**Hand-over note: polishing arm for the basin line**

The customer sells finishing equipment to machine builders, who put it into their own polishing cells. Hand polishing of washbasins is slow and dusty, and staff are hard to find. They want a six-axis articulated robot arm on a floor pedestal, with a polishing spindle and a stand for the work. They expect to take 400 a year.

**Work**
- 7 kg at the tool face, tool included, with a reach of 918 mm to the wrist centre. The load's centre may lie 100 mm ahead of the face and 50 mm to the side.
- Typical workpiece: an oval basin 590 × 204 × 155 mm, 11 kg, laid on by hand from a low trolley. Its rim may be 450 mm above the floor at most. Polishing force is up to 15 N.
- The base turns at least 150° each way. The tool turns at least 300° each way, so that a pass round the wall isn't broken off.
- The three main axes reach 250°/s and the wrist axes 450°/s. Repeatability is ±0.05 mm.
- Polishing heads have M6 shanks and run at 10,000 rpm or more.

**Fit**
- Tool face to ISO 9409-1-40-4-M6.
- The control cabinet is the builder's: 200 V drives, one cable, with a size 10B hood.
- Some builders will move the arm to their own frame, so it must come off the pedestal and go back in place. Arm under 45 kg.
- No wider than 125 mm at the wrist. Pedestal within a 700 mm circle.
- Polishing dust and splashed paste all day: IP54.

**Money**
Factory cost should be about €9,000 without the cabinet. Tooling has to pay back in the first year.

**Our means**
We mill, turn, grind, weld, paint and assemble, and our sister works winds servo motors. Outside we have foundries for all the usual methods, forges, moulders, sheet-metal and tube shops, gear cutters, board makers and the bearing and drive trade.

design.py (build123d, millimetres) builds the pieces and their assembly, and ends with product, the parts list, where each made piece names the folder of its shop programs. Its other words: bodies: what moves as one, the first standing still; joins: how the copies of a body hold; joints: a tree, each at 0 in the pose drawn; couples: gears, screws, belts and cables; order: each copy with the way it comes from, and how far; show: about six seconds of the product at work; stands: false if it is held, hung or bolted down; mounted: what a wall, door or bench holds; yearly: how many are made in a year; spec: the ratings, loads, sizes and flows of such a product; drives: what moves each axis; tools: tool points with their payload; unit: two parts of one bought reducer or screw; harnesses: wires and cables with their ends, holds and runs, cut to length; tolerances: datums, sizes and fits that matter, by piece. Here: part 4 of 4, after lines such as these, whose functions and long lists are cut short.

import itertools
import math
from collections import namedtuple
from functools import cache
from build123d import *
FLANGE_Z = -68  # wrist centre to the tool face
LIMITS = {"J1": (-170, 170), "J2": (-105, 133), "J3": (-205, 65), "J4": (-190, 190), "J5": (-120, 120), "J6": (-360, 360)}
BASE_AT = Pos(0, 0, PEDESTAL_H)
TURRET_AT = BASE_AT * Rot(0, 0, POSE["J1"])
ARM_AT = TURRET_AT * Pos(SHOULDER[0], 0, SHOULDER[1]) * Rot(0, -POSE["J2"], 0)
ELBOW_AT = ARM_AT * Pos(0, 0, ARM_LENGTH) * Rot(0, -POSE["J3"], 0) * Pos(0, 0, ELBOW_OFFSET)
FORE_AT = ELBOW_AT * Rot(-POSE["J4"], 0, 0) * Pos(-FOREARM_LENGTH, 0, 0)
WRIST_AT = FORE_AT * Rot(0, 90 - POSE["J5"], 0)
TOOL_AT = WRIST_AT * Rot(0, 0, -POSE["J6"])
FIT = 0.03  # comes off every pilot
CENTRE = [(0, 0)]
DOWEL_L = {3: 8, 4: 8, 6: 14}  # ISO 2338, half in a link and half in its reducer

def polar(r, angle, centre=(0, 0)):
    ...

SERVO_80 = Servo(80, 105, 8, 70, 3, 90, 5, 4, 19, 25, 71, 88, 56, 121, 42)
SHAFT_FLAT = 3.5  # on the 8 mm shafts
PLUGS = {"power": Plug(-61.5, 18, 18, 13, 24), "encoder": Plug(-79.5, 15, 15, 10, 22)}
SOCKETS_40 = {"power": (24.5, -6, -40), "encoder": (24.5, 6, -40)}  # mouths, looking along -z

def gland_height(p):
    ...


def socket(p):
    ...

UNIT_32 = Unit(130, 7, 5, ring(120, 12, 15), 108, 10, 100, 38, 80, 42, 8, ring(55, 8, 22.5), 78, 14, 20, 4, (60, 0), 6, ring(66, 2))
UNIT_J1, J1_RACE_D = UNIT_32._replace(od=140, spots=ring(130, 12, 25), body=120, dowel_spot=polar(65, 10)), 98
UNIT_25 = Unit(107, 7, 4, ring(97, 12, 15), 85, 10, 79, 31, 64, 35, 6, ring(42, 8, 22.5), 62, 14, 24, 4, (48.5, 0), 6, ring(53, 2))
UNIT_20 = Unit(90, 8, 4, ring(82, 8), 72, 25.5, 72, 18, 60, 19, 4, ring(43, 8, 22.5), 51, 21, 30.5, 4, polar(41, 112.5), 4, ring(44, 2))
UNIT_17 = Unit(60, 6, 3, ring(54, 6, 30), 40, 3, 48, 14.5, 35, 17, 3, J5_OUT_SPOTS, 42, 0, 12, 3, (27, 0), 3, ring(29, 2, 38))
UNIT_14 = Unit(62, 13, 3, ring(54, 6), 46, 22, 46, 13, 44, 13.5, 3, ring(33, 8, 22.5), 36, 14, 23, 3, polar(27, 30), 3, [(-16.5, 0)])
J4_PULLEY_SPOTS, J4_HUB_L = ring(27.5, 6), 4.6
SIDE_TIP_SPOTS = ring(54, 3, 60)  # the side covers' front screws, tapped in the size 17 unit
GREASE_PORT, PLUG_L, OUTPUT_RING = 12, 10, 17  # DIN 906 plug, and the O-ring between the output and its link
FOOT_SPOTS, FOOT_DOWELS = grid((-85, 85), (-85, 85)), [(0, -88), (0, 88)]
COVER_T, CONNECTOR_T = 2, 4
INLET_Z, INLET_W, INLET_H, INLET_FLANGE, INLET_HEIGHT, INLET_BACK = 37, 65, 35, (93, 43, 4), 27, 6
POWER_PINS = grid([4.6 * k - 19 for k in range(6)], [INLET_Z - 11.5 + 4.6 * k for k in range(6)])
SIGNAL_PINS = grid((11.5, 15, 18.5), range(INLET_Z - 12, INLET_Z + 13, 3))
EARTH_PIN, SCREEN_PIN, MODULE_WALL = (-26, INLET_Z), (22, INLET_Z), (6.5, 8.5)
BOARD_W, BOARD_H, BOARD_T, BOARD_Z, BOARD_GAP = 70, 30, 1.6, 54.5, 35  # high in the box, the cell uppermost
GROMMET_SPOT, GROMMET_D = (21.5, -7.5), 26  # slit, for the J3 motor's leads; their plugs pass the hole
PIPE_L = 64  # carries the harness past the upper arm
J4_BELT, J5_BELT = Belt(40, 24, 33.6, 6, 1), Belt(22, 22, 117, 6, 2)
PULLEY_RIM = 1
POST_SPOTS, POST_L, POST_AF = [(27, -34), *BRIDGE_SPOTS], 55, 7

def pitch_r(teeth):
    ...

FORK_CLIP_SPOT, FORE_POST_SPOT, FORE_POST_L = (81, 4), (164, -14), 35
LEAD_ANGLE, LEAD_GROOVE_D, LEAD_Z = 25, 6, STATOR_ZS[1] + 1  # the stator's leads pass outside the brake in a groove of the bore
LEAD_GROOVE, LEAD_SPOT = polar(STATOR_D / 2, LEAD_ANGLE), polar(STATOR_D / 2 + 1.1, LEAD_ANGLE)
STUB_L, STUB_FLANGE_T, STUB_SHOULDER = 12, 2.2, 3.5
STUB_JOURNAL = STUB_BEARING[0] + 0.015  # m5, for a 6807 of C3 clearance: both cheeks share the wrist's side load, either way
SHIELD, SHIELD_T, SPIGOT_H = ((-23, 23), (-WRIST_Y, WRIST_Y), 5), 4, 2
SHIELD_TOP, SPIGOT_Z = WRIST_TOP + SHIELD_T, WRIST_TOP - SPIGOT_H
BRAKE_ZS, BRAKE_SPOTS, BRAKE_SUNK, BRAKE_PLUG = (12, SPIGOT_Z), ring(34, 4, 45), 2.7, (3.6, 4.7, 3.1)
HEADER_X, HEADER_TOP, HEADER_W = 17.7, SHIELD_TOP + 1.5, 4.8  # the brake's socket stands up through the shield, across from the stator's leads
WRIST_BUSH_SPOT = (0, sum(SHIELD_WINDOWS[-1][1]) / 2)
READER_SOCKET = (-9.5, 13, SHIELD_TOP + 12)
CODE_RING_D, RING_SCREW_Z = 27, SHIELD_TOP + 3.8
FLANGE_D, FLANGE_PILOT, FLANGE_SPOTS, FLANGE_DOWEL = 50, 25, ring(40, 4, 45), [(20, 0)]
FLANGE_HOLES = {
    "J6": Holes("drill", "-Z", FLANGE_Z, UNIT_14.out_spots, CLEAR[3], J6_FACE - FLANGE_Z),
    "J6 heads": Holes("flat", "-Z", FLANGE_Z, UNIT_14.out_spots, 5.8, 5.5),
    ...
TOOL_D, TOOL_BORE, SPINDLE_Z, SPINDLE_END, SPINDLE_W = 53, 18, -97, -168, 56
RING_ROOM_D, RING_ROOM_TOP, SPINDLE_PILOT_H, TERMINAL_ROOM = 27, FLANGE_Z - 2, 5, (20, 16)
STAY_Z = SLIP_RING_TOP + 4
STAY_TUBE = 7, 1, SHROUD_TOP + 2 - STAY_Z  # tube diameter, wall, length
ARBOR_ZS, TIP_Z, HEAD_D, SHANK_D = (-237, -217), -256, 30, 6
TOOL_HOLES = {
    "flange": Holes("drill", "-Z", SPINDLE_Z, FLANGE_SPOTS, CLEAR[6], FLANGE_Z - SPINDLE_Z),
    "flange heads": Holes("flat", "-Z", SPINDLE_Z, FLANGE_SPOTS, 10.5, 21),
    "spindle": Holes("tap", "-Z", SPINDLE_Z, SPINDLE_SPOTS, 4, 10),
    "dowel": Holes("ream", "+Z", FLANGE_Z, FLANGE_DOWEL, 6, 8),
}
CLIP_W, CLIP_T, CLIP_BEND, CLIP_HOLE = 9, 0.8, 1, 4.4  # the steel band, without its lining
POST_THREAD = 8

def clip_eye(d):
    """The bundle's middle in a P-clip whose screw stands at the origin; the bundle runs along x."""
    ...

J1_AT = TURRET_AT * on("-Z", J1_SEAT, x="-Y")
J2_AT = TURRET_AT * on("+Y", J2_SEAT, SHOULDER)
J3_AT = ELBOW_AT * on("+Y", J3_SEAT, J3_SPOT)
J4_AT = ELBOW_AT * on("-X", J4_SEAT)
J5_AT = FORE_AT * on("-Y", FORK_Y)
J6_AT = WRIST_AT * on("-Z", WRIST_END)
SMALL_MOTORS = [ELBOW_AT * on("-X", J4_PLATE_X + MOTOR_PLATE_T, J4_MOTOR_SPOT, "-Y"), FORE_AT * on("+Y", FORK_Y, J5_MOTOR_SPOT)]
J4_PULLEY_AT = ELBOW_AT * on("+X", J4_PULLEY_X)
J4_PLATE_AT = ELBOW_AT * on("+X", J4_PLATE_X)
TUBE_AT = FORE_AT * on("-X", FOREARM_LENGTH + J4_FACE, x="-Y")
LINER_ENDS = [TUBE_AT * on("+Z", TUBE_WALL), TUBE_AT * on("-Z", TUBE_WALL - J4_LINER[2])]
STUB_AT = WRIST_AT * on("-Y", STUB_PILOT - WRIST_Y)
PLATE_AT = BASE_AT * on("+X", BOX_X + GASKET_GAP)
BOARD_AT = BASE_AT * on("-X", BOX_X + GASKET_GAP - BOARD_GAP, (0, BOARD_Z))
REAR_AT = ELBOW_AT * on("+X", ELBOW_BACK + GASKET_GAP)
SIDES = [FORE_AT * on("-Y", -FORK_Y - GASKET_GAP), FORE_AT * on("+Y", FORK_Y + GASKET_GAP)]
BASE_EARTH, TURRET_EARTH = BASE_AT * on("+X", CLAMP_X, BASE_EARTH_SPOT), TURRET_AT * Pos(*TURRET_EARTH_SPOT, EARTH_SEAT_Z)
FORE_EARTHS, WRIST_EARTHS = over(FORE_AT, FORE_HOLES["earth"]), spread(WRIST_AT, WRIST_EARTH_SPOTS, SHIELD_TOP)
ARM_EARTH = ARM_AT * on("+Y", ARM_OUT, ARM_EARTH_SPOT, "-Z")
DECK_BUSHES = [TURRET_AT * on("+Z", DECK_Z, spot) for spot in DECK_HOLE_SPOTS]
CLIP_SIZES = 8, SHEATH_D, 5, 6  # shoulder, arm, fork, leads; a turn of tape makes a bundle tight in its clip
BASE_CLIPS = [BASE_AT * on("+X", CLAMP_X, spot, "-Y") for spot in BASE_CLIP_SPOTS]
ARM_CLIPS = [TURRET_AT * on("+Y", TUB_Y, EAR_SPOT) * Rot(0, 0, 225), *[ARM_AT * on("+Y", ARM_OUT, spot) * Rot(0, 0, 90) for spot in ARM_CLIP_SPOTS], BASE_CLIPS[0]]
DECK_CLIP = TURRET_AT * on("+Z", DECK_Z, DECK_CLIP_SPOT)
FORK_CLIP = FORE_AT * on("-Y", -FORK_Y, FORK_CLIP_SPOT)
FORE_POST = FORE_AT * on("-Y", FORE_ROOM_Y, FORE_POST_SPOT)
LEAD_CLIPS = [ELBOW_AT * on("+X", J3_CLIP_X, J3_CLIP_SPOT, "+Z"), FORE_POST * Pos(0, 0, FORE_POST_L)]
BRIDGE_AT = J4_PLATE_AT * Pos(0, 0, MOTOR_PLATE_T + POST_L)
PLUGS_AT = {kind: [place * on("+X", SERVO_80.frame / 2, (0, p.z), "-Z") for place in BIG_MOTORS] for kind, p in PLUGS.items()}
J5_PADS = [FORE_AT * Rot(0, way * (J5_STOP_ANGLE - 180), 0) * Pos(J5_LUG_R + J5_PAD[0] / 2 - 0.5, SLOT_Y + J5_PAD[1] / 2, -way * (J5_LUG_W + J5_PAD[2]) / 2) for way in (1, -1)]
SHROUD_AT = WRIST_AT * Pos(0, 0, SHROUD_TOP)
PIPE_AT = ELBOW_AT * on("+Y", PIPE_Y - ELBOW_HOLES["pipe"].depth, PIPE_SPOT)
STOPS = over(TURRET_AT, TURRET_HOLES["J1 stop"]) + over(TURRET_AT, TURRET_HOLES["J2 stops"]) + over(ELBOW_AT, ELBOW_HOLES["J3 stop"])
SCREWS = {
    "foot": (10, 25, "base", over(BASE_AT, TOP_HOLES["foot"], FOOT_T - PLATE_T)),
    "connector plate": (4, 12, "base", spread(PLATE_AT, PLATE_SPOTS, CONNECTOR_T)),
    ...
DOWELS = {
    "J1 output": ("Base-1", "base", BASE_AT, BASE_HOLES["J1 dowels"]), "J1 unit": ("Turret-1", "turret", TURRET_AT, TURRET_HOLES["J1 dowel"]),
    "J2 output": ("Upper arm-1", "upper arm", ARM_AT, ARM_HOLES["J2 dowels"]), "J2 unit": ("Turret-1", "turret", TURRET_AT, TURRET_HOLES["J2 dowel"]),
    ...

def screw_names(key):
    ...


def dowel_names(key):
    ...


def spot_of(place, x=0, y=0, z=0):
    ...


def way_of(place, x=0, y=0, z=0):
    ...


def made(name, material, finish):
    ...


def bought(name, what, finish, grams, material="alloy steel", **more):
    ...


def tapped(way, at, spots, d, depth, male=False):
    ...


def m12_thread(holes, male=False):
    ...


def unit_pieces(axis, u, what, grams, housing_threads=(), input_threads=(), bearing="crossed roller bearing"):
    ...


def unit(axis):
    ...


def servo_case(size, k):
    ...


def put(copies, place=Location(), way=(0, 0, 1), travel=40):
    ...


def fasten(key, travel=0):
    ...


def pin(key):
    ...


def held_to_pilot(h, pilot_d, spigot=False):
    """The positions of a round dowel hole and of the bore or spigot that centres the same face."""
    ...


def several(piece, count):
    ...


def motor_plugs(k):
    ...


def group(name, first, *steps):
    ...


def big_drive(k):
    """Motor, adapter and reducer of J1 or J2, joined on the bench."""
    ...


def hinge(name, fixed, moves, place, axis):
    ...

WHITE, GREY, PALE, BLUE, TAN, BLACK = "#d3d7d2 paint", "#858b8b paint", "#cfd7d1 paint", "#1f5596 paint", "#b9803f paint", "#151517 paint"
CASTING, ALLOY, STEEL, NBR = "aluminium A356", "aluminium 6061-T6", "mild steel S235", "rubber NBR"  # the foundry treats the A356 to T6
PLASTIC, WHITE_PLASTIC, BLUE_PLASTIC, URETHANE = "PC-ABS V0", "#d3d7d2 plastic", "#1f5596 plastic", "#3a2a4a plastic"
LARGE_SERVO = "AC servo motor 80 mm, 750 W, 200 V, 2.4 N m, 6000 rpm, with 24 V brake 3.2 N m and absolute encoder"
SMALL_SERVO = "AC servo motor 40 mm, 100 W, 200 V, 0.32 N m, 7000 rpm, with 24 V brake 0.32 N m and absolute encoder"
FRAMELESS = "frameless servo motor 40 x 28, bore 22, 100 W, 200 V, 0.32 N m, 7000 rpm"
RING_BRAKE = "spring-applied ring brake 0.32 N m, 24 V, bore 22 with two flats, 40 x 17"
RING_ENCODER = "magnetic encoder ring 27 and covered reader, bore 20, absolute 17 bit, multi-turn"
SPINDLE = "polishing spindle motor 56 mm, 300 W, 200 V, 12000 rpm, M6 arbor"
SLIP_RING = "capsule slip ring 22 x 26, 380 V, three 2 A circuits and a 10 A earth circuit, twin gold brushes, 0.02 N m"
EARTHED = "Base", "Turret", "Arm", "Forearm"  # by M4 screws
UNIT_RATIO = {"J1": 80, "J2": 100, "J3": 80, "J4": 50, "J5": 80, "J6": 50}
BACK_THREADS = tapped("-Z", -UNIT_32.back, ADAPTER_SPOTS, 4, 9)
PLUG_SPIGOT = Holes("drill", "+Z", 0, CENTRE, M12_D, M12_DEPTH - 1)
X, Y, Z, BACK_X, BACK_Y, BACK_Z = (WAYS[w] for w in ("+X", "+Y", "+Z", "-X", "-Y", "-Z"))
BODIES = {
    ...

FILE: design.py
    "wrist": ["Wrist body-1", "J5 reducer output-1", "Stub shaft-1", "Stub bearing inner ring-1", "J6 reducer housing-1", "J6 motor stator-1", "J6 brake-1", "End shield-1", "Rotor bearing outer ring-1",
              "J6 encoder reader-1", "Wrist bush-1", "Lead bush-1", "Stator set screw-1", *several("Wrist lock washer", 2), *several("Wrist earth screw", 2), "Cap gasket-1", "Wrist cap-1", "J5 bearing inner ring-1",
              "J5 shim-1", "Stub liner-1", "Slip ring core-1", "Stay tube-1"],
    "flange": ["Tool flange-1", "J6 reducer output-1", "J6 liner-1", "Liner bearing inner ring-1", "Tool dowel-1", "Tool adapter-1", "Spindle motor-1", "Spindle nose-1", "Slip ring case-1"],
    "spindle": ["Spindle rotor-1", "Polishing head-1"],
    **{f"J{k} input": [f"Large servo rotor-{k}", f"J{k} wave generator-1", f"Shaft lock washer-{k}"] for k in (1, 2, 3)},
    "J4 input": ["J4 wave generator-1", "J4 pulley-1"],
    "J4 rotor": ["J4 servo rotor-1", "J4 motor pulley-1", "Pulley set screw-1"],
    "J5 input": ["J5 wave generator-1", "J5 pulley-1", "Pulley set screw-3"],
    "J5 rotor": ["J5 servo rotor-1", "J5 motor pulley-1", "Pulley set screw-2"],
    "J6 input": ["J6 wave generator-1", "Rotor shaft-1", "J6 motor rotor-1", "J6 brake disc-1", "Rotor bearing inner ring-1", "Liner bearing outer ring-1", "J6 encoder ring-1", "Ring set screw-1"],
}

ORDER = [
    group("pedestal", "Floor disc-1", put("Pedestal drum-1"), put("Pedestal top-1")),
    {"put": ["@pedestal"]},
    put(["Foot dowel-1", "Foot dowel-2"]),
    big_drive(1), big_drive(2),
    group("turret", "Turret-1", pin("J1 unit"), pin("J2 unit"), put("J1 seal-1", J1_AT), put("@J1 drive", J1_AT, travel=170), fasten("J1 unit", 50), put("@J2 drive", J2_AT, travel=210), fasten("J2 unit", 50),
          fasten("J1 stop"), put("J1 stop buffer-1", STOPS[0]), fasten("J2 stop"), put(several("Stop buffer", 2), STOPS[1])),
    group("base", "Base-1", pin("J1 output"), put("Output O-ring-1", travel=60), put("@turret", travel=60), fasten("J1 output", 95), put("Grease plug-1", way=BACK_Z, travel=80)),
    put("@base"), *[{"put": [name], "path": [[0, 0, 30], [2 * x, 2 * y, 0]]} for name, (x, y) in zip(screw_names("foot"), FOOT_SPOTS)],
    group("upper arm", "Upper arm-1", pin("J2 output"), pin("J3 output"), fasten("striker"), put(["Output O-ring-2", "Output O-ring-3"], ARM_AT, BACK_Y), put("Arm lock washer-1", ARM_EARTH), put("Arm earth screw-1", ARM_EARTH)),
    put("@upper arm", ARM_AT, Y, 70), put(several("J2 washer", 8), ARM_AT, Y), fasten("J2 output"),
    group("J4 unit", unit("J4"), put("J4 pulley-1", J4_PULLEY_AT), fasten("J4 pulley")),
    group("J4 motor", [*servo_case("Small", 1), "J4 servo rotor-1"], put("J4 motor plate-1", SMALL_MOTORS[0]), put(["Motor lock washer-1", "Motor lock washer-2"], SMALL_MOTORS[0], BACK_Z, 100), fasten("J4 motor", 100),
          put("J4 motor pulley-1", SMALL_MOTORS[0]), put("Pulley set screw-1", SMALL_MOTORS[0], X), put(several("Tie post", 3), J4_PLATE_AT, travel=100)),
    group("elbow", "Elbow housing-1", pin("J3 unit"), pin("J4 unit"), put("J3 O-ring-1", J3_AT), put(unit("J3"), J3_AT), fasten("J3 unit", 45), put("Motor O-ring-3", J3_AT, BACK_Z, 70),
          put([*servo_case("Large", 3), "Large servo rotor-3"], J3_AT, BACK_Z, 100), fasten("J3 motor", 110), put("Shaft lock washer-3", J3_AT, travel=60), fasten("J3 shaft end", 60),
          put("@J4 unit", J4_AT, travel=65), fasten("J4 unit"),
          # Belt and motor go in, and come out, by the rear window. The motor's wheel slides into the belt 2 mm high in its slots, which leaves 4 mm of slack; the plate is then drawn down and tightened.
          {"put": ["J4 belt-1"], "in_place": "threaded"}, put("@J4 motor", ELBOW_AT, X, 145), fasten("J4 plate", 115), put("Belt plug-1", J3_AT),
          {"put": ["Harness bridge-1"], "path": [[d * v for v in way_of(ELBOW_AT, *way)] for d, way in ((19, X), (3, BACK_Z), (40, X))]}, fasten("bridge", 50), put("Bridge grommet-1", BRIDGE_AT, travel=50),
          fasten("J3 stop"), put("Stop buffer-3", STOPS[3]), put("Guide pipe-1", PIPE_AT), put("Pipe bush-1", PIPE_AT)),
    put("@elbow", ARM_AT, BACK_Y, 70), put(several("J3 washer", 8), ARM_AT, Y), fasten("J3 output"), put(["Grease plug-2", "Grease plug-3"], ARM_AT, Y),
    put("Nose-1", J4_AT), fasten("nose top", 60), fasten("nose low", 55), put("Lip seal-1", J4_AT),  # the faces of nose, tube, reducers, stub shaft and end shield take flange sealant
    group("forearm tube", "Forearm tube-1", put("J4 liner-1", TUBE_AT, BACK_Z), *[put(f"Liner bush-{k + 1}", place) for k, place in enumerate(LINER_ENDS)], pin("J4 output"), put("Forearm dowel-1", TUBE_AT)),
    put("@forearm tube", TUBE_AT, travel=100), fasten("J4 output", 100),
    put("Forearm-1", TUBE_AT), put(several("Forearm washer", 4), TUBE_AT, travel=250), fasten("forearm", 250),
    put("Clip post-1", FORE_POST, travel=90), pin("J5 unit"), *[put(f"J5 stop pad-{k + 1}", place, X) for k, place in enumerate(J5_PADS)],
    put("Fork filler-1", FORE_AT, Z, 75), put(["Filler screw-1", "Filler screw-2"], FORE_AT, BACK_Y),
    group("wrist body", "Wrist body-1", pin("J5 output"), pin("J6 unit"), pin("shield")),
    group("J5 flexspline", "J5 reducer output-1", put(["J5 bearing inner ring-1", "J5 bearing outer ring-1"], J5_AT)),  # pressed on an anvil, before the gear set is put together
    group("J5 unit", ["J5 reducer housing-1", "J5 wave generator-1"], put("@J5 flexspline", J5_AT), put("J5 shim-1", J5_AT)),
    put("@wrist body", FORE_AT, BACK_X, 85), put("@J5 unit", FORE_AT, Y), fasten("J5 unit"), fasten("J5 output", 80),
    put("J6 motor stator-1", WRIST_AT, Z, 60), put("Stator set screw-1", STUB_AT),
    group("stub", "Stub shaft-1", put(["Stub bearing inner ring-1", "Stub bearing outer ring-1"], STUB_AT)),
    put("@stub", STUB_AT), fasten("stub"), put("Stub liner-1", STUB_AT),
    group("J5 motor", [*servo_case("Small", 2), "J5 servo rotor-1"], put("J5 motor plate-1", FORE_AT, Y), put(["Motor lock washer-3", "Motor lock washer-4"], SMALL_MOTORS[1], BACK_Z, 100), fasten("J5 motor", 100),
          put("J5 motor pulley-1", FORE_AT, Y), put("Pulley set screw-2", FORE_AT, X)),
    put("J5 pulley-1", FORE_AT, Y), put("Pulley set screw-3", FORE_AT, X),
    put("@J5 motor", FORE_AT, Y, 105), {"put": ["J5 belt-1"], "in_place": "threaded"}, fasten("J5 plate"),  # the belt is tensioned at the plate's slots
    group("J6 unit", unit("J6"), put("Rotor shaft-1", WRIST_AT), put("J6 motor rotor-1", WRIST_AT, Z, 70)),
    put("@J6 unit", J6_AT, travel=95), fasten("J6 unit"),
    group("end shield", "End shield-1", put(["Rotor bearing inner ring-1", "Rotor bearing outer ring-1"], J6_AT), put(["J6 brake-1", "J6 brake disc-1"], J6_AT), fasten("J6 brake")),
    put("@end shield", WRIST_AT), fasten("shield"), put("Wrist bush-1", WRIST_AT), put("J6 encoder ring-1", WRIST_AT), put("Ring set screw-1", WRIST_AT, Y),
    group("flange", "Tool flange-1", pin("J6 output"), put("J6 liner-1", TOOL_AT)),
    put("@flange", J6_AT, travel=110), fasten("J6 output"), put(["Liner bearing inner ring-1", "Liner bearing outer ring-1"], WRIST_AT),
    put("J6 encoder reader-1", WRIST_AT), fasten("reader"), put(several("Wrist lock washer", 2), WRIST_AT), put(several("Wrist earth screw", 2), WRIST_AT),
    put("Tool dowel-1", J6_AT), put("Tool adapter-1", J6_AT), fasten("tool", 45),
    group("spindle", ["Spindle motor-1", "Spindle nose-1", "Spindle rotor-1"], put(["Slip ring case-1", "Slip ring core-1"], TOOL_AT), put("Stay tube-1", TOOL_AT)),
    put("@spindle", J6_AT, travel=150), fasten("spindle", 150), put("Polishing head-1", J6_AT), put("Lead bush-1", WRIST_AT),
    put(motor_plugs(1), PLUGS_AT["power"][0], travel=20), put(motor_plugs(2), PLUGS_AT["power"][1], travel=20), put(["Large deck bush-1", "Small deck bush-1"], travel=60),
    put("Shoulder clip-2", DECK_CLIP), fasten("deck clip", 50), put(["Arm clip-4", "Shoulder clip-1"], way=X, travel=100), fasten("base clips", 100),
    put("Base lock washer-1", way=X, travel=100), put("Base earth screw-1", way=X, travel=100), put("Lead clip-2", FORE_POST, travel=60), fasten("J4 clip", 60),
    put("Turret lock washer-1", travel=70), put("Turret earth screw-1", travel=70), put(several("Forearm lock washer", 2), FORK_CLIP), put(several("Forearm earth screw", 2), FORK_CLIP),
    put("Arm clip-1", ARM_AT, Y), fasten("ear clip"), put(["Arm clip-2", "Arm clip-3"], ARM_AT, Y), fasten("arm clips"), put("Fork clip-1", FORK_CLIP), fasten("fork clip"),
    group("connector plate", "Connector plate-1", put("Inlet-1", PLATE_AT), fasten("inlet"), put(["Board spacer-1", "Board spacer-2"], BOARD_AT), fasten("board spacers"), put("Encoder board-1", BOARD_AT), fasten("board")),
    put("Connector gasket-1", PLATE_AT), put("@connector plate", PLATE_AT), fasten("connector plate"),
    put("Arm cover-1", ARM_AT, Y), fasten("arm cover", 30),
    group("elbow cover", "Elbow cover-1", put("Grommet-1", REAR_AT)),
    put("Elbow gasket-1", REAR_AT), put("@elbow cover", REAR_AT), fasten("elbow cover"), put(motor_plugs(3), PLUGS_AT["power"][2], travel=20), put("Lead clip-1", LEAD_CLIPS[0]), fasten("J3 clip"),
    put("Side gasket-1", SIDES[0]), put("Side cover-1", SIDES[0]), fasten("near cover"), put("Side gasket-2", SIDES[1]), put("Side cover-2", SIDES[1]), fasten("far cover"),
    put("Cap gasket-1", WRIST_AT), put("Wrist cap-1", WRIST_AT), fasten("cap", 40),
    group("stand", "Stand disc-1", put("Stand column-1"), put("Work plate-1")),
    put("@stand", way=BACK_X), put("Basin-1"),
]

# Supply, all from the controller through the inlet. The controller holds the mains breaker and the stop and guard circuits, which cut drives and brakes:
#   six servo channels, 200 V, each with its overcurrent trip: J1 to J3 4.5 A, J4 to J6 1.3 A, to the motors' power sockets (J6: its stator's leads)
#   six brake outputs, 24 V, 0.4 A, fused at 1 A, in the same plugs (J6: its brake's leads); one spindle channel, 200 V, 1.5 A, through the J6 liner and the slip ring
#   5 V, 0.6 A and six RS-485 pairs to the encoder board, which fuses the 5 V and adds the fused 3.6 V backup cell; a screened cable from there to each encoder
#   screens: on a pin of every plug; the board joins them to the inlet's screened module, and to the earthed plate through its spacers
#   earth: AWG18 on ring terminals to base, turret and forearm, and on from there to wrist and spindle (0.07 ohm with the contacts); AWG20 to the upper arm and the frames of the J1 to J5 motors, of which two earth the elbow
# Outside the castings the wires lie in a closed polyurethane sheath. Each harness is made and tested on the bench, and every bush on its way is slit.
# The two that cross J1 are fed down through the deck, contacts and board plugs first, drawn out through the connector box and clamped from there.
AXES, WRIST_AXES = list(LIMITS), ("J5", "J6", "SP")
PHASES = (("U", "red"), ("V", "white"), ("W", "black"))
ENCODER_CORES = (("+5V", "red"), ("GND", "black"), ("VBAT", "orange"), ("{}_DA", "blue"), ("{}_DB", "white"), ("SHIELD", "grey"))
LINK_NETS = ["+5V_IN", "GND", *[f"{axis}_D{line}" for axis in AXES for line in "AB"], "SHIELD"]
BOARD_PLUGS = {"J1": (16, AXES[:2]), "J3": (14, AXES[2:4]), "J4": (12, AXES[4:])}  # pins, which differ so that they can't be swapped, and axes
EARTH_WIRE, FRAME_EARTH_WIRE = "AWG18 PTFE flex green-yellow", "AWG20 PTFE flex green-yellow"
MOTOR_PINS = {"U": 1, "V": 2, "W": 3, "BR1": 4, "BR2": 5, "PE": 6}  # the sixth contact of an M12 power plug is its leading earth


def phase_wires(axis):
    size, amps = ("AWG20", 4.5) if axis in AXES[:3] else ("AWG26", 1.5 if axis == "SP" else 1.3)
    return [[f"{axis}_{line}", f"{axis} power.{MOTOR_PINS[line]}", f"{size} PTFE flex {colour}", amps] for line, colour in PHASES]


def power_wires():
    wires = [["PE", "base earth.1", "AWG18 PTFE green-yellow", 0], ["TURRET_PE", "turret earth.1", EARTH_WIRE, 0], ["ARM_PE", "arm earth.1", FRAME_EARTH_WIRE, 0], ["FORE_PE", "forearm earth.1", EARTH_WIRE, 0]]
    for axis in AXES:
        wires += phase_wires(axis)
        if axis != "J6":
            wires.append([f"{axis}_PE", f"{axis} power.{MOTOR_PINS['PE']}", FRAME_EARTH_WIRE, 0])
        wires += [[f"{axis}_{line}", f"J6 brake.{k}" if axis == "J6" else f"{axis} power.{MOTOR_PINS[line]}", f"AWG{22 if axis in AXES[:3] else 28} PTFE flex yellow", 0.4] for k, line in enumerate(("BR1", "BR2"), 1)]
    return wires + phase_wires("SP")


def starting(end, wires):
    return [[net, f"{end}.{k + 1}", *rest] for k, (net, *rest) in enumerate(wires)]


def shared_out(wires):
    """The wires of the shoulder's, the arm's and the wrist's harness; those of the wrist are in two lengths that meet at the coupling in the elbow."""
    shoulder, onward = ([wire for wire in wires if wire[0].split("_")[0] in owners] for owners in (["PE", "TURRET", *AXES[:2]], ["FORE", *WRIST_AXES]))
    arm = [wire for wire in wires if wire not in shoulder + onward] + [[net, f"power coupling.{k + 1}", *rest] for k, (net, _, *rest) in enumerate(onward)]
    return starting("inlet", shoulder), starting("inlet", arm), starting("power coupling", onward)


def encoder_cable(axis, start, end, kind="5x0.08 screened twisted-pair robot torsion cable with drain wire", d=2.6, cores=slice(None)):
    """Two axes share each plug of the board, and the coupling."""
    firsts = [len(ENCODER_CORES) * (AXES.index(axis) % 2) * e.startswith(("board", "signal")) for e in (start, end)]
    return {"kind": kind, "d": d, "from": start, "to": end,
            "cores": [[net.format(axis), *(str(first + n + 1) for first in firsts), colour, 0.1 if n < 2 else 0.01] for n, (net, colour) in enumerate(ENCODER_CORES)][cores]}


def couplings(other, out):
    # Unplugged behind the elbow cover, they free the J4 belt and the wrist's harness; stick-on mounts hold them under the roof
    # The power coupling is a Micro-Fit+, whose contacts bear the earth wire's 10 A test.
    return {name: plug("Elbow housing-1", by, ELBOW_AT, mouth, out, X, mates=f"{other}.{name}", **rating)
            for name, by, mouth, rating in (("power coupling", "Micro-Fit 2x8", (-22, 0, 31), {"amps": 10}), ("signal coupling", "DF11 12", (2, 0, 26), {}))}


def spindle_coupling(other, out, **more):
    return {"SP power": plug("J6 encoder reader-1", "DF11 4", SHROUD_AT, (10, 0, 3.5), out, X, mates=f"{other}.SP power", **more)}


def stator_coupling(other, out, **more):
    return {"J6 power": plug("End shield-1", "DF11 6", WRIST_AT, (HEADER_X + 0.2, -2, SHIELD_TOP + 5), out, Z, mates=f"{other}.J6 power", after=screw_names("fork clip")[0], **more)}


def inlet_end(nets):
    power = [wire[0] for wire in power_wires()[1:]]
    brakes = [net for net in power if "_BR" in net]
    earths_last = sorted((net for net in power if net not in brakes), key=lambda net: net.endswith("PE"))
    spots = {**dict(zip(earths_last, POWER_PINS)), **dict(zip(brakes + LINK_NETS, SIGNAL_PINS)), "PE": EARTH_PIN, "SHIELD": SCREEN_PIN}
    pins = [spot_of(PLATE_AT, *spots[net], CONNECTOR_T - INLET_BACK) for net in nets]
    return {"on": "Inlet-1", "by": "solder", "at": [sum(c) / len(pins) for c in zip(*pins)], "out": way_of(PLATE_AT, z=-1), "pins": {str(k + 1): pin for k, pin in enumerate(pins)}}


def plug(copy, by, place, mouth, out, row, **more):
    return {"on": copy, "by": by, "at": spot_of(place, *mouth), "out": way_of(place, *out), "row": way_of(place, *row), **more}


def large_servo_plugs(k, **more):
    return {f"J{k + 1} {kind}": plug(f"Large servo {part}-{k + 1}", by, PLUGS_AT[kind][k], (0, PLUGS[kind].reach, gland_height(PLUGS[kind])), Y, Z, drawn=f"Motor {kind} plug-{k + 1}", **more)
            for kind, part, by in (("power", "stator", "M12 power 6"), ("encoder", "brake", "M12 8"))}


def small_servo_plugs(k):
    return {f"J{k + 4} {kind}": plug(f"Small servo stator-{k + 1}", by, SMALL_MOTORS[k], SOCKETS_40[kind], BACK_Z, Y) for kind, by in (("power", "Micro-Fit 2x3"), ("encoder", "JST GH 6"))}


def clip_hold(copy, place, d):
    return {"by": copy, "at": spot_of(place, *clip_eye(d)), "along": way_of(place, x=1)}


def bush_hold(copy, place, z):
    return {"by": copy, "at": spot_of(place, z=z), "along": way_of(place, z=1)}


def led(place, *points):
    return [spot_of(place, *p) for p in points]


def round_z(place, *points):
    return [spot_of(place, *polar(r, angle), z) for r, angle, z in points]


def braided(*via):
    return {"via": list(via), "cover": "braid"}


def sleeved(*via):
    return {"via": list(via), "cover": "sleeve"}


SHOULDER_WIRES, ARM_WIRES, WRIST_WIRES = shared_out(power_wires())
SPINDLE_WIRES = phase_wires("SP") + [["SP_PE", "spindle earth.1", EARTH_WIRE, 0]]
HARNESSES = [
    {"name": "Shoulder", "after": screw_names("fork clip")[0],
     "ends": {
         "inlet": inlet_end([wire[0] for wire in SHOULDER_WIRES]),
         "board J1": {"board": "Encoder board-1", "ref": "J1"}, **large_servo_plugs(0), **large_servo_plugs(1),
         "base earth": plug("Base earth screw-1", "ring M4", BASE_EARTH, (0, 0, 0), BACK_X, Z), "turret earth": plug("Turret earth screw-1", "ring M4", TURRET_EARTH, (0, 0, 0), (0.5, 1, 0.6), Z),
     },
     "holds": {"base": clip_hold("Shoulder clip-1", BASE_CLIPS[1], CLIP_SIZES[0]), "bush": bush_hold("Small deck bush-1", DECK_BUSHES[1], -3), "deck": clip_hold("Shoulder clip-2", DECK_CLIP, CLIP_SIZES[0])},
     "runs": [
         ["inlet", 125, *led(BASE_AT, (105, -22, 28), (72, -2, 32)), "base"], ["inlet", 130, *led(BASE_AT, (100, -28, 32), (66, -30, 48)), "base earth"], ["board J1", 92, *led(BASE_AT, (66, 30, 52), (58, 20, 36)), "base"],
         sleeved("base", 350, *round_z(BASE_AT, (74, -55, 24), (79, -92, 21), (79, -116, 48), (79, -90, 76), (79, -36, 76)), "bush"),
         sleeved("bush", 126, *round_z(TURRET_AT, (77, -22, 151), (69, -62, 140)), "deck"), ["bush", 60, *led(TURRET_AT, (86, -15, 148)), "turret earth"],
         sleeved("deck", 105, *led(TURRET_AT, (-42, -54, 158)), "J1 power"), sleeved("deck", 125, *led(TURRET_AT, (-46, -50, 172)), "J1 encoder"),
         sleeved("deck", 150, *led(TURRET_AT, (-44, -46, 165), (-53, -37, 225)), "J2 power"), sleeved("deck", 150, *led(TURRET_AT, (-32, -64, 185), (-48, -60, 230)), "J2 encoder"),
     ],
     "wires": SHOULDER_WIRES,
     "cables": [encoder_cable(axis, "board J1", f"{axis} encoder") for axis in BOARD_PLUGS["J1"][1]]},
    {"name": "Arm", "after": screw_names("fork clip")[0],
     "ends": {
         "inlet": inlet_end([wire[0] for wire in ARM_WIRES]), **{f"board {ref}": {"board": "Encoder board-1", "ref": ref} for ref in ("J3", "J4")},
         **large_servo_plugs(2, after=screw_names("J3 clip")[0]), **small_servo_plugs(0), **couplings("Wrist", Y),
         "arm earth": plug("Arm earth screw-1", "ring M4", ARM_EARTH, (0, 0, 0), X, Z),
     },
     "holds": {
         **{name: clip_hold(f"Arm clip-{k + 1}", place, CLIP_SIZES[1]) for k, (name, place) in enumerate(zip(("ear", "arm low", "arm high", "base"), ARM_CLIPS))},
         "bush": bush_hold("Large deck bush-1", DECK_BUSHES[0], -3),
         "pipe": bush_hold("Pipe bush-1", PIPE_AT, PIPE_L - 2),
         "elbow": {"tie": "Tie post-1", "at": spot_of(ELBOW_AT, -30, 26.5, -42.3), "along": way_of(ELBOW_AT, x=1)},
         "cover": {**bush_hold("Grommet-1", REAR_AT * Pos(*GROMMET_SPOT), COVER_T / 2), "after": screw_names("elbow cover")[0]},
         "J3": {**clip_hold("Lead clip-1", LEAD_CLIPS[0], CLIP_SIZES[3]), "after": screw_names("J3 clip")[0]},
     },
     "runs": [
         ["inlet", 125, *led(BASE_AT, (105, -4, 20), (72, -14, 20)), "base"], *[[f"board {ref}", 90, *led(BASE_AT, (68, -22, 30)), "base"] for ref in ("J3", "J4")],
         sleeved("base", 345, *round_z(BASE_AT, (74, 55, 20), (79, 95, 20), (79, 122, 48), (79, 98, 76), (79, 48, 76)), "bush"),
         sleeved("bush", 150, *round_z(TURRET_AT, (79, 35, 153), (94, 75, 154)), "ear"),
         sleeved("ear", 270, *led(ARM_AT, (5, 110, -5), (27, 106, 55)), "arm low"),
         {**sleeved("arm low", 166, "arm high"), "in": "Arm cover-1"}, ["arm low", 58, *led(ARM_AT, (37, 94, 138)), "arm earth"],
         sleeved("arm high", 265, *led(ELBOW_AT, (-20, 125, -110), (-70, 140, -78)), "pipe"),
         sleeved("pipe", 145, *led(ELBOW_AT, (-91, 45, -69), (-80, 24, -62), (-58, 28, -48)), "elbow"),
         sleeved("elbow", 78, "cover"), sleeved("cover", 120, *led(ELBOW_AT, (58, 15, -30)), "J3"),
         sleeved("J3", 100, *led(ELBOW_AT, (60, -30, -155)), "J3 power"), sleeved("J3", 120, *led(ELBOW_AT, (58, -42, -160)), "J3 encoder"),
         ["elbow", 145, *led(ELBOW_AT, (0, 27, -16), (14, 0, -11), (15, -24, -22)), "J4 power"], ["elbow", 140, *led(ELBOW_AT, (6, 27, -16), (19, 0, -11), (12, -24, -19)), "J4 encoder"],
         ["elbow", 115, *led(ELBOW_AT, (-2, 33, -24), (-16, 30, 16)), "power coupling"], ["elbow", 110, *led(ELBOW_AT, (2, 34, -24), (5, 26, 12)), "signal coupling"],
     ],
     "wires": ARM_WIRES,
     "cables": [encoder_cable(axis, f"board {ref}", "signal coupling" if axis in WRIST_AXES else f"{axis} encoder") for ref in ("J3", "J4") for axis in BOARD_PLUGS[ref][1]]},
    {"name": "Wrist", "after": screw_names("fork clip")[0],
     "ends": {
         **couplings("Arm", BACK_Y), **small_servo_plugs(1), **spindle_coupling("Spindle lead", BACK_Y, fitted_in_place=True), **stator_coupling("J6 motor lead", BACK_Y, fitted_in_place=True),
         "J6 brake": plug("J6 brake-1", "JST ZH 2", WRIST_AT, (-HEADER_X, 0, HEADER_TOP), Z, Y),
         "J6 encoder": plug("J6 encoder reader-1", "JST SH 6", WRIST_AT, READER_SOCKET, BACK_Y, X),
         "forearm earth": plug("Forearm earth screw-1", "ring M4", FORE_EARTHS[0], (0, 0, 0), (1, -0.2, 0), Z),
         "fork earth": plug("Forearm earth screw-2", "ring M4", FORE_EARTHS[1], (0, 0, 0), X, Z),
         "wrist earth": plug("Wrist earth screw-1", "ring M3", WRIST_EARTHS[0], (0, 0, 0), (0.1, -1, 1.2), Z),
     },
     "holds": {
         "J4 rear": bush_hold("Bridge grommet-1", BRIDGE_AT, COVER_T / 2),
         "J4 front": clip_hold("Lead clip-2", LEAD_CLIPS[1], CLIP_SIZES[3]),
         "fork": clip_hold("Fork clip-1", FORK_CLIP, CLIP_SIZES[2]),
         "shield": bush_hold("Wrist bush-1", WRIST_AT * Pos(*WRIST_BUSH_SPOT), SHIELD_TOP - SHIELD_T / 2),
     },
     "runs": [
         ["power coupling", 100, *led(ELBOW_AT, (-15, -28, 22), (10, -22, 5), (14, -6, 0)), "J4 rear"], ["signal coupling", 105, *led(ELBOW_AT, (0, -26, 21), (8, -30, 2), (20, -14, -2)), "J4 rear"],
         # Across J4 and J5 the wires and cables are greased and lie loose, so that each twists by itself: slack in the forearm tube, and free from the fork's clip to the end shield.
         ["J4 rear", 278, *led(ELBOW_AT, (-60, 0, 0), (-135, 0, 0), (-162, 12, 8), (-176, 0, 17), (-188, -17, 0), (-200, 0, -16), (-213, 10, -3)), "J4 front"],
         ["fork", 136, *led(FORE_AT, (50, -47, 8), (16, -48, 0), (1, -33, 0)), *led(WRIST_AT, (0, -22.8, 14)), "shield"],
         ["J4 front", 70, *led(FORE_AT, (148, -16, 0), (150, -30, 5)), "J5 power"], ["J4 front", 118, *led(FORE_AT, (148, -15, 8), (147, -29, 18), (144, -43, 7), (141.5, -29, -6)), "J5 encoder"],
         braided("J4 front", 116, *led(FORE_AT, (146, -28, 6), (135, -43, 16), (117, -44, 22.5), (97, -44, 17)), "fork"),
         ["J4 front", 102, *led(FORE_AT, (148, -28, -12), (135, -43, -17), (117, -43, -21.5)), "forearm earth"], ["fork earth", 44, *led(FORE_AT, (95, -43, 4)), "fork"],
         ["shield", 32, *led(WRIST_AT, (9, -18, 43)), "J6 power"], ["shield", 39, *led(WRIST_AT, (-12, -14, 45)), "J6 brake"],
         ["shield", 50, *led(WRIST_AT, (-12, -10, 51)), "wrist earth"], ["shield", 45, *led(WRIST_AT, (-7, -12, 47)), "J6 encoder"], ["shield", 31, *led(WRIST_AT, (6, -20, 44)), "SP power"],
     ],
     "wires": WRIST_WIRES + [["WRIST_PE", "fork earth.1", "wrist earth.1", EARTH_WIRE, 0]],
     "cables": [encoder_cable("J5", "signal coupling", "J5 encoder"),  # J6 takes two thin cables, which bear the bends at J5 and run unbroken to its plug
                encoder_cable("J6", "signal coupling", "J6 encoder", "3x0.08 twisted robot torsion cable", 1.8, slice(3)),
                encoder_cable("J6", "signal coupling", "J6 encoder", "2x0.05 screened twisted-pair robot torsion cable with drain wire", 1.6, slice(3, None))]},
    {"name": "J6 motor lead", "after": "Stator set screw-1",
     "ends": {"stator": plug("J6 motor stator-1", "lead", WRIST_AT, (*LEAD_SPOT, LEAD_Z), Z, (*polar(1, LEAD_ANGLE + 90), 0), pitch=0.9), **stator_coupling("Wrist", Y)},
     "runs": [["stator", 33, *led(WRIST_AT, (*LEAD_SPOT, SPIGOT_Z)), "J6 power"]],
     "wires": starting("stator", phase_wires("J6"))},
    # The slip ring's own leads: those of its case are soldered to the spindle, those of its core go up the stay tube and are terminated there.
    {"name": "Spindle link", "after": "Slip ring case-1",
     "ends": {"case": plug("Slip ring case-1", "lead", TOOL_AT, (0, -5.5, SPINDLE_Z), BACK_Z, Y, pitch=1.3),
              "spindle": plug("Spindle motor-1", "solder", TOOL_AT, (-5, -3, SPINDLE_Z - TERMINAL_ROOM[1] + 1), Y, X, pitch=1.5)},
     "runs": [["case", 36, *round_z(TOOL_AT, (7, -20, SPINDLE_Z - 10), (7, 50, SPINDLE_Z - 13), (7, 110, SPINDLE_Z - 14)), "spindle"]],
     "wires": starting("case", [[net, f"spindle.{k + 1}", *rest] for k, (net, _, *rest) in enumerate(SPINDLE_WIRES)])},
    {"name": "Spindle lead", "after": "Lead bush-1",
     "ends": {"core": plug("Slip ring core-1", "lead", WRIST_AT, (0, 0, STAY_Z + STAY_TUBE[0]), Z, X, pitch=0.9), **spindle_coupling("Wrist", Y, fitted_in_place=True),
              "spindle earth": plug("Wrist earth screw-2", "ring M3", WRIST_EARTHS[1], (0, 0, 0), (-0.7, -0.7, 1.2), Z, fitted_in_place=True)},
     "holds": {"mouth": {"at": spot_of(SHROUD_AT, z=2.5), "along": way_of(WRIST_AT, z=1)}},
     "runs": [["core", 106, "mouth"], ["mouth", 42, *led(SHROUD_AT, (0, 8, 9), (5, 16, 6)), "SP power"], ["mouth", 28, *led(SHROUD_AT, (6, 5, 10.5)), "spindle earth"]],
     "wires": starting("core", SPINDLE_WIRES)},
    {"name": "Encoder link", "after": screw_names("board")[0],
     "ends": {"inlet": inlet_end(LINK_NETS), "board": {"board": "Encoder board-1", "ref": "J2"}},
     "runs": [{"via": ["inlet", 32, "board"], "cover": "twisted"}],
     "wires": [[net, f"inlet.{k + 1}", f"board.{k + 1}", f"AWG26 PTFE {colour}", 0.6 if k < 2 else 0.01] for k, (net, colour) in enumerate(zip(LINK_NETS, ["red", "black", *["blue", "white"] * len(AXES), "grey"]))]},
]

POLISHING_PATH = [
    (6.5, -6.7, 16.8, 0, -14.6, -90, 0.6), (6.8, 2, 24.5, 20.8, -33.2, -180, 0.6), (6.6, 2.3, 24, 12.8, -42.6, -135, 0.3), (6.5, 1.7, 25, -8, -44.4, -90, 0.3),
    (-9.5, -1.7, 30.8, 0, -47.6, -90, 0.5), (-25.6, 1.3, 25.6, 7.7, -44.8, -90, 0.5), (-25.7, 1.9, 24.7, -13.2, -42.7, -45, 0.3), (-25.9, 1.6, 25.2, -21, -33.3, 0, 0.3),
    (-25.8, 1.2, 25.8, -15.9, -23.5, 45, 0.3), (-25.6, 1, 26.2, -4.5, -18.1, 90, 0.3), (-9.5, -2, 31.3, 0, -19.7, 90, 0.5), (6.6, 1.4, 25.5, 4.8, -17.9, 90, 0.5),
    (6.8, 2, 24.5, 20.8, -33.2, 180, 0.4), (7.5, -13.9, 20.1, 0, -10.7, 200, 0.6),
]

product = {
    "name": "Six-axis polishing robot",
    "yearly": 400,
    "pieces": {
        **made("Floor disc", STEEL, PALE), **made("Pedestal drum", STEEL, PALE), **made("Pedestal top", STEEL, PALE),
        **made("Stand disc", STEEL, PALE), **made("Stand column", STEEL, PALE), **made("Work plate", STEEL, "#c6d053 paint"),
        **bought("Basin", "oval basin 590 x 204 x 155, the workpiece", "#8f8b86 paint", 11000, CASTING, prop=True),
        **made("Base", "ductile iron", GREY), **made("Turret", CASTING, WHITE), **made("Upper arm", CASTING, WHITE), **made("Elbow housing", CASTING, WHITE),
        **made("Nose", CASTING, WHITE), **made("Forearm", CASTING, WHITE), **made("Wrist body", CASTING, BLUE),
        **made("Motor adapter", ALLOY, "aluminium"), **made("Guide pipe", ALLOY, "aluminium"), **made("Forearm tube", ALLOY, WHITE),
        **made("End shield", ALLOY, BLUE), **made("Tool adapter", ALLOY, TAN),
        **made("Stub shaft", "steel C45", "blackened steel"), **made("Rotor shaft", "steel C45", "bright steel"), **made("Tool flange", "steel C45", "blackened steel"),
        **made("J4 liner", "stainless steel 304", "stainless steel"), **made("J6 liner", "stainless steel 304", "stainless steel"), **made("Stay tube", "stainless steel 304", "stainless steel"),
        **made("Connector plate", STEEL, "zinc steel"), **made("Elbow cover", "aluminium 5052-H32", WHITE),
        **made("J4 motor plate", STEEL, "zinc steel"), **made("J5 motor plate", STEEL, "zinc steel"),
        **made("Connector gasket", NBR, "black rubber"), **made("Elbow gasket", NBR, "black rubber"), **made("Side gasket", NBR, "black rubber"), **made("Cap gasket", NBR, "black rubber"),
        **made("Arm cover", PLASTIC, WHITE_PLASTIC), **made("Side cover", PLASTIC, WHITE_PLASTIC), **made("Fork filler", PLASTIC, WHITE_PLASTIC), **made("Wrist cap", PLASTIC, BLUE_PLASTIC),
        **made("Encoder board", "FR4", "green plastic"), **made("Harness bridge", "steel DC01", "zinc steel"),
        **unit_pieces("J1", UNIT_J1, "high-torque cup unit 32, 80 to 1, 153 N m", (2550, 1020, 400), BACK_THREADS, bearing="crossed roller bearing for 510 N m of tilt"),

        **unit_pieces("J2", UNIT_32, "high-torque cup unit 32, 100 to 1, 178 N m", (1900, 750, 400), BACK_THREADS),
        **unit_pieces("J3", UNIT_25, "high-torque cup unit 25, 80 to 1, 82 N m", (980, 360, 230)),
        **unit_pieces("J4", UNIT_20, "hollow unit 20, 50 to 1, 25 N m, bore 21", (900, 200, 140), input_threads=tapped("-Z", -UNIT_20.tail, J4_PULLEY_SPOTS, 3, J4_HUB_L)),
        **unit_pieces("J5", UNIT_17, "flat gear set 17 in a flanged case, 80 to 1, 15 N m at 2000 rpm, 19 mean, 29 peak", (110, 75, 55), tapped("-Z", 0, SIDE_TIP_SPOTS, 3, UNIT_17.flange), bearing="input bearing"),
        **unit_pieces("J6", UNIT_14, "hollow high-torque unit 14, 50 to 1, 9 N m mean, bore 12", (300, 80, 70)),
        **bought("Large servo stator", LARGE_SERVO, BLACK, 1700, threads=m12_thread(socket(PLUGS["power"]))), **bought("Large servo brake", LARGE_SERVO, BLACK, 500, threads=m12_thread(socket(PLUGS["encoder"]))),
        **bought("Motor power plug", "right-angle M12 power plug, M-coded, 5 + PE, 630 V 8 A, IP67, with gland", "black plastic", 22, "PBT-GF30", threads=m12_thread(PLUG_SPIGOT, True)),
        **bought("Motor encoder plug", "right-angle M12 plug, A-coded, 8 pins, screened, IP67, with gland", "black plastic", 16, "PBT-GF30", threads=m12_thread(PLUG_SPIGOT, True)),
        **bought("Large servo encoder", LARGE_SERVO, BLACK, 80, ALLOY), **bought("Large servo rotor", LARGE_SERVO, "bright steel", 680, threads=tapped("+Z", SERVO_80.shaft_l, CENTRE, 5, 14)),
        **bought("Small servo stator", SMALL_SERVO, BLACK, 340), **bought("Small servo brake", SMALL_SERVO, BLACK, 170), **bought("Small servo encoder", SMALL_SERVO, BLACK, 25, ALLOY),
        **bought("J4 servo rotor", SMALL_SERVO, "bright steel", 115), **bought("J5 servo rotor", SMALL_SERVO, "bright steel", 112),
        **bought("J6 motor stator", FRAMELESS, "copper", 130), **bought("J6 motor rotor", FRAMELESS, "grey steel", 40),
        **bought("J6 brake", RING_BRAKE, "zinc steel", 85, threads=tapped("+Z", SPIGOT_Z, BRAKE_SPOTS, 2.5, 6)), **bought("J6 brake disc", RING_BRAKE, "grey steel", 12),
        **bought("J6 encoder ring", RING_ENCODER, "grey steel", 11, threads=tapped("+Y", CODE_RING_D / 2, [(0, RING_SCREW_Z)], 3, 3.5)),
        **bought("J6 encoder reader", RING_ENCODER, "black plastic", 5, "PBT-GF30"),
        **bought("J4 pulley", "hubless belt wheel 3M, 40 teeth, 6 mm belt, bore 21, six bolt holes", "aluminium", 14, ALLOY),
        **{name: entry for pulley, teeth, width in (("J4 motor pulley", J4_BELT.driver, J4_BELT.width), ("J5 motor pulley", J5_BELT.driver, J5_BELT.width), ("J5 pulley", J5_BELT.driven, J5_BELT.width))
           for name, entry in bought(pulley, f"hubless belt wheel 3M, {teeth} teeth, {width} mm belt, bore 8", "aluminium", teeth * width // 18, ALLOY,
                                     threads=tapped("+X", pitch_r(teeth), [(0, width / 2 + PULLEY_RIM)], 3, pitch_r(teeth) - SHAFT_FLAT)).items()},
        **bought("J4 belt", "timing belt round-tooth 3 mm, 6 wide, endless, 165 long, 55 teeth", "black rubber", 2.5, "rubber", flexible=True),
        **bought("J5 belt", "timing belt round-tooth 3 mm, 6 wide, endless, 300 long, 100 teeth", "black rubber", 4, "rubber", flexible=True),
        **bought("Stub bearing inner ring", "sealed ball bearing 6807 C3, 35 x 47 x 7", "bright steel", 13), **bought("Stub bearing outer ring", "sealed ball bearing 6807 C3, 35 x 47 x 7", "bright steel", 16),
        **bought("J5 bearing inner ring", "sealed ball bearing 6707, 35 x 44 x 5", "bright steel", 7), **bought("J5 bearing outer ring", "sealed ball bearing 6707, 35 x 44 x 5", "bright steel", 8),
        **bought("J5 shim", "steel shim ring 35 x 38 x 0.5, stocked in steps of 0.02", "bright steel", 0.7),
        **bought("Rotor bearing inner ring", "ball bearing 6704, 20 x 27 x 4", "bright steel", 3), **bought("Rotor bearing outer ring", "ball bearing 6704, 20 x 27 x 4", "bright steel", 3),
        **bought("Liner bearing inner ring", "ball bearing 6700, 10 x 15 x 4", "bright steel", 1), **bought("Liner bearing outer ring", "ball bearing 6700, 10 x 15 x 4", "bright steel", 1),
        **bought("Lip seal", "rotary shaft seal 60 x 70 x 7, nbr", "black rubber", 11, NBR), **bought("J1 seal", "rotary shaft seal 180 x 195 x 7, nbr", "black rubber", 40, NBR),
        "Motor O-ring": {"bought": "ORING 70x1.5"}, "Adapter O-ring": {"bought": "ORING 83x1.5"}, "J3 O-ring": {"bought": "ORING 85x1.5"}, "Output O-ring": {"bought": "ORING 17x1.5"},
        **bought("J1 stop buffer", "urethane buffer cap 18 x 11 for an M8 socket head", URETHANE, 2, "TPU"), **bought("Stop buffer", "urethane buffer cap 22 x 12 for an M10 socket head", URETHANE, 3, "TPU"),
        **bought("J5 stop pad", "urethane bumper pad 9.5 x 5.5 x 2.5", URETHANE, 0.2, "TPU"),
        **bought("Inlet", "heavy-duty bulkhead connector 10B, modular: leading earth, 36 contacts 400 V 10 A, 27 screened contacts 4 A", "#4a4e50 paint", 190, "aluminium A380"),
        **bought("Board spacer", "hexagon standoff M3 x 35", "brass", 6, "brass C360", threads=tapped("+Z", BOARD_GAP, CENTRE, 3, BOARD_GAP)),
        **{name: entry for post_name, length in (("Tie post", POST_L), ("Clip post", FORE_POST_L))
           for name, entry in bought(post_name, f"hexagon standoff M4 x {length} + 4, male and female, steel", "zinc steel", round(0.32 * length),
                                     threads=tapped("+Z", 0, CENTRE, 4, 4, True) + tapped("+Z", length, CENTRE, 4, POST_THREAD)).items()},
        **{name: entry for clip, d in zip(("Shoulder clip", "Arm clip", "Fork clip", "Lead clip"), CLIP_SIZES)
           for name, entry in bought(clip, f"P-clip {d} mm, band {CLIP_W} wide, rubber-lined steel, M4", "black rubber", (7 + d) / 4, "steel DC01", flexible=True).items()},
        **bought("Pipe bush", "slit rubber cable bush 18 x 10", "black rubber", 1, NBR), **bought("Wrist bush", "slit oval rubber cable bush 11 x 7.5 x 5", "black rubber", 0.3, NBR),
        **bought("Stub liner", "plastic sleeve bearing 18 x 20 x 15", "white plastic", 1, "POM"), **bought("Liner bush", "flanged plastic cable bush 17 x 14", "white plastic", 1, "POM"),
        **bought("Large deck bush", "slit rubber cable bush 20 x 10", "black rubber", 2, NBR), **bought("Small deck bush", "slit rubber cable bush 20 x 8", "black rubber", 3, NBR),
        **bought("Lead bush", "rubber bush 9 x 6.5", "black rubber", 0.3, NBR), **bought("Grommet", "slit rubber grommet 26 x 6", "black rubber", 5, NBR),
        **bought("Bridge grommet", "slit rubber grommet 16 x 6", "black rubber", 1.5, NBR), **bought("Belt plug", "rubber blanking plug 22", "black rubber", 3.5, NBR),
        **bought("Spindle motor", SPINDLE, "#9a8f80 paint", 750, ALLOY), **bought("Spindle nose", SPINDLE, TAN, 220), **bought("Spindle rotor", SPINDLE, TAN, 300, threads=tapped("-Z", ARBOR_ZS[0], CENTRE, SHANK_D, 20)),
        **bought("Slip ring case", SLIP_RING, "black plastic", 16, "PBT-GF30"), **bought("Slip ring core", SLIP_RING, "black plastic", 3, "PBT-GF30"),
        **bought("Polishing head", "mounted felt polishing head 30 x 19, M6 shank", "#c4935c plastic", 12, "felt", threads=tapped("-Z", ARBOR_ZS[0], CENTRE, SHANK_D, 12, True)),
        "Foot dowel": {"bought": "ISO2338 8x20"}, "Forearm dowel": {"bought": "ISO2338 4x10"}, "Tool dowel": {"bought": "ISO2338 6x10"},
        **{f"Dowel {d}x{length}": {"bought": f"ISO2338 {d}x{length}"} for d, length in DOWEL_L.items()}, "J2 washer": {"bought": "ISO7089 M8"}, "J3 washer": {"bought": "ISO7089 M6"}, "Forearm washer": {"bought": "ISO7089 M5"},
        **{name: entry for link in EARTHED for name, entry in bought(f"{link} lock washer", "toothed lock washer 4.3 x 8", "zinc steel", 0.2).items()},
        **bought("Wrist lock washer", "toothed lock washer 3.2 x 6", "zinc steel", 0.1),
        **{f"{link} earth screw": {"bought": "ISO4762 M4x8", "finish": "zinc steel"} for link in EARTHED}, "Wrist earth screw": {"bought": "ISO4762 M3x10", "finish": "zinc steel"},
        **bought("Shaft lock washer", "wedge-locking washer pair M5, 5.4 x 9 x 1.8", "zinc steel", 0.5), **bought("Motor lock washer", "split lock washer DIN127 M4, 4.1 x 7.6 x 0.9", "zinc steel", 0.2),
        **bought("Grease plug", "taper screw plug DIN906 M12x1.5, steel, hexagon socket 6", "blackened steel", 6.9, STEEL, threads=tapped("+Z", 0, CENTRE, GREASE_PORT, PLUG_L, True)),
        "Pulley set screw": {"bought": "ISO4026 M3x4"}, "Stator set screw": {"bought": "ISO4026 M3x6"}, "Ring set screw": {"bought": "ISO4026 M3x3"}, "Filler screw": {"bought": "TAPPING 2.9x19"},
        **{f"Screw M{d}x{length}": {"bought": f"ISO4762 M{d}x{length}", "finish": "blackened steel"} for d, length, _, _ in SCREWS.values()},
    },
    "bodies": {body: copies + [name for key in SCREWS if SCREWS[key][2] == body for name in screw_names(key)]
               + [name for key in DOWELS if DOWELS[key][1] == body for name in dowel_names(key)] for body, copies in BODIES.items()},
    "joins": [
        ["Pedestal drum-1", "Floor disc-1", "weld"], ["Pedestal top-1", "Pedestal drum-1", "weld"],  # MIG seams all round
        ["Stand column-1", "Stand disc-1", "weld"], ["Work plate-1", "Stand column-1", "weld"],
        ["Basin-1", "Work plate-1", "rests"],  # its weight holds it against 15 N of polishing; more takes a fixture made for the workpiece
        ["Foot dowel-1", "Pedestal top-1", "press"], ["Foot dowel-2", "Pedestal top-1", "press"],
        ["Forearm dowel-1", "Forearm tube-1", "press"], ["Tool dowel-1", "Tool flange-1", "press"],  # m6 tapped into H7, and shut in between blind holes
        *[[name, DOWELS[key][0], "press"] for key in DOWELS for name in dowel_names(key)],
        *[[cap, screw, "press"] for cap, screw in zip(["J1 stop buffer-1", *several("Stop buffer", 3)], [name for axis in AXES[:3] for name in screw_names(f"{axis} stop")])],
        ["J5 stop pad-1", "Forearm-1", "glue"], ["J5 stop pad-2", "Forearm-1", "glue"],
        ["Guide pipe-1", "Elbow housing-1", "glue"], ["J4 liner-1", "Forearm tube-1", "glue"], ["J6 liner-1", "Tool flange-1", "glue"],  # anaerobic retainer
        ["J6 motor rotor-1", "Rotor shaft-1", "glue"], ["Slip ring case-1", "Spindle motor-1", "glue"], ["Stay tube-1", "Slip ring core-1", "glue"], ["Lead bush-1", "Stay tube-1", "press"],
        ["Stub liner-1", "Stub shaft-1", "press"], *[[bush, "J4 liner-1", "press"] for bush in several("Liner bush", 2)],
        ["Large deck bush-1", "Turret-1", "press"], ["Small deck bush-1", "Turret-1", "press"], ["Pipe bush-1", "Guide pipe-1", "press"],
        ["Wrist bush-1", "End shield-1", "press"], ["Lead bush-1", "J6 encoder reader-1", "press"], ["Belt plug-1", "Elbow housing-1", "press"], ["J1 seal-1", "Turret-1", "press"],
        ["Fork filler-1", "Forearm-1", "glue"],  # its screws hold it; a bead of silicone all round seals the motor bay
        ["Lip seal-1", "Nose-1", "press"], ["Stub bearing inner ring-1", "Stub shaft-1", "press"], ["Stub bearing outer ring-1", "Forearm-1", "glue"],
        ["J5 bearing inner ring-1", "J5 reducer output-1", "press"], ["J5 bearing outer ring-1", "J5 reducer housing-1", "glue"],
        ["Rotor shaft-1", "J6 wave generator-1", "press"], ["Liner bearing outer ring-1", "Rotor shaft-1", "glue"], ["Liner bearing inner ring-1", "J6 liner-1", "press"],
    ],
    "joints": [
        hinge("J1", "base", "turret", J1_AT, BACK_Z), hinge("J2", "turret", "upper arm", J2_AT, BACK_Z), hinge("J3", "upper arm", "elbow", J3_AT, BACK_Z),
        hinge("J4", "elbow", "forearm", J4_AT, Z), hinge("J5", "forearm", "wrist", FORE_AT, BACK_Y), hinge("J6", "wrist", "flange", J6_AT, Z),
        hinge("spindle", "flange", "spindle", TOOL_AT * Pos(0, 0, SPINDLE_END), BACK_Z),
        hinge("J1 input", "turret", "J1 input", J1_AT, Z), hinge("J2 input", "turret", "J2 input", J2_AT, BACK_Z), hinge("J3 input", "elbow", "J3 input", J3_AT, Z),
        hinge("J4 input", "elbow", "J4 input", J4_AT, Z), hinge("J4 rotor", "elbow", "J4 rotor", SMALL_MOTORS[0], Z),
        hinge("J5 input", "forearm", "J5 input", J5_AT, Z), hinge("J5 rotor", "forearm", "J5 rotor", SMALL_MOTORS[1], BACK_Z),
        hinge("J6 input", "wrist", "J6 input", J6_AT, Z),
    ],
    "couples": [
        *[{"follows": f"{axis} input", "drive": axis, "ratio": -ratio, "between": [f"{axis} wave generator-1", f"{axis} reducer output-1"], "unit": True} for axis, ratio in UNIT_RATIO.items()],
        *[{"follows": f"{axis} rotor", "drive": f"{axis} input", "between": [f"{axis} motor pulley-1", f"{axis} pulley-1"], "belt": f"{axis} belt-1"} for axis in ("J4", "J5")],
    ],
    "drives": [  # each the lesser of what the motor gives through its gearing and what the reducer bears
        {"joint": "J1", "by": ["Large servo stator-1", "Large servo rotor-1"], "rated": 140, "peak": 395, "speed": 360, "brake": True},
        {"joint": "J2", "by": ["Large servo stator-2", "Large servo rotor-2"], "rated": 178, "peak": 433, "speed": 288, "brake": True},
        {"joint": "J3", "by": ["Large servo stator-3", "Large servo rotor-3"], "rated": 82, "peak": 178, "speed": 400, "brake": True},
        {"joint": "J4", "by": ["Small servo stator-1", "J4 servo rotor-1"], "rated": 17, "peak": 52, "speed": 500, "brake": True},
        {"joint": "J5", "by": ["Small servo stator-2", "J5 servo rotor-1"], "rated": 16.6, "peak": 29, "speed": 525, "brake": True},
        {"joint": "J6", "by": ["J6 motor stator-1", "J6 motor rotor-1"], "rated": 9, "peak": 23, "speed": 800, "brake": True},
        {"joint": "spindle", "by": ["Spindle motor-1", "Spindle rotor-1"], "rated": 0.24, "peak": 0.5, "speed": 72000},
    ],
    "tools": [{"on": "Tool flange-1", "at": spot_of(TOOL_AT, z=FLANGE_Z), "payload_kg": 7}],
    "tolerances": {"Tool flange": held_to_pilot(FLANGE_HOLES["dowel"], FLANGE_PILOT), "Tool adapter": held_to_pilot(TOOL_HOLES["dowel"], FLANGE_PILOT - FIT, spigot=True),
                   "Stub shaft": {"features": [{"at": (0, 0, STUB_L / 2), "d": STUB_JOURNAL, "size": "js5"}]}},
    "order": ORDER,
    "harnesses": HARNESSES,
    "show": [{"move": {**dict(zip(AXES, angles)), "spindle": 720 * (k + 1)}, "seconds": seconds, "steady": True} for k, (*angles, seconds) in enumerate(POLISHING_PATH)],
    "stands": False,
    "mounted": ["Floor disc-1", "Stand disc-1"],  # pedestal and work stand are both anchored to the floor
    "spec": {"grams": 39000 + 1500 + 56000 + 39000, "volts": 200, "mates": [["Tool flange-1", "PCD 40"]]},  # the arm; tool, pedestal and work stand are estimates
}
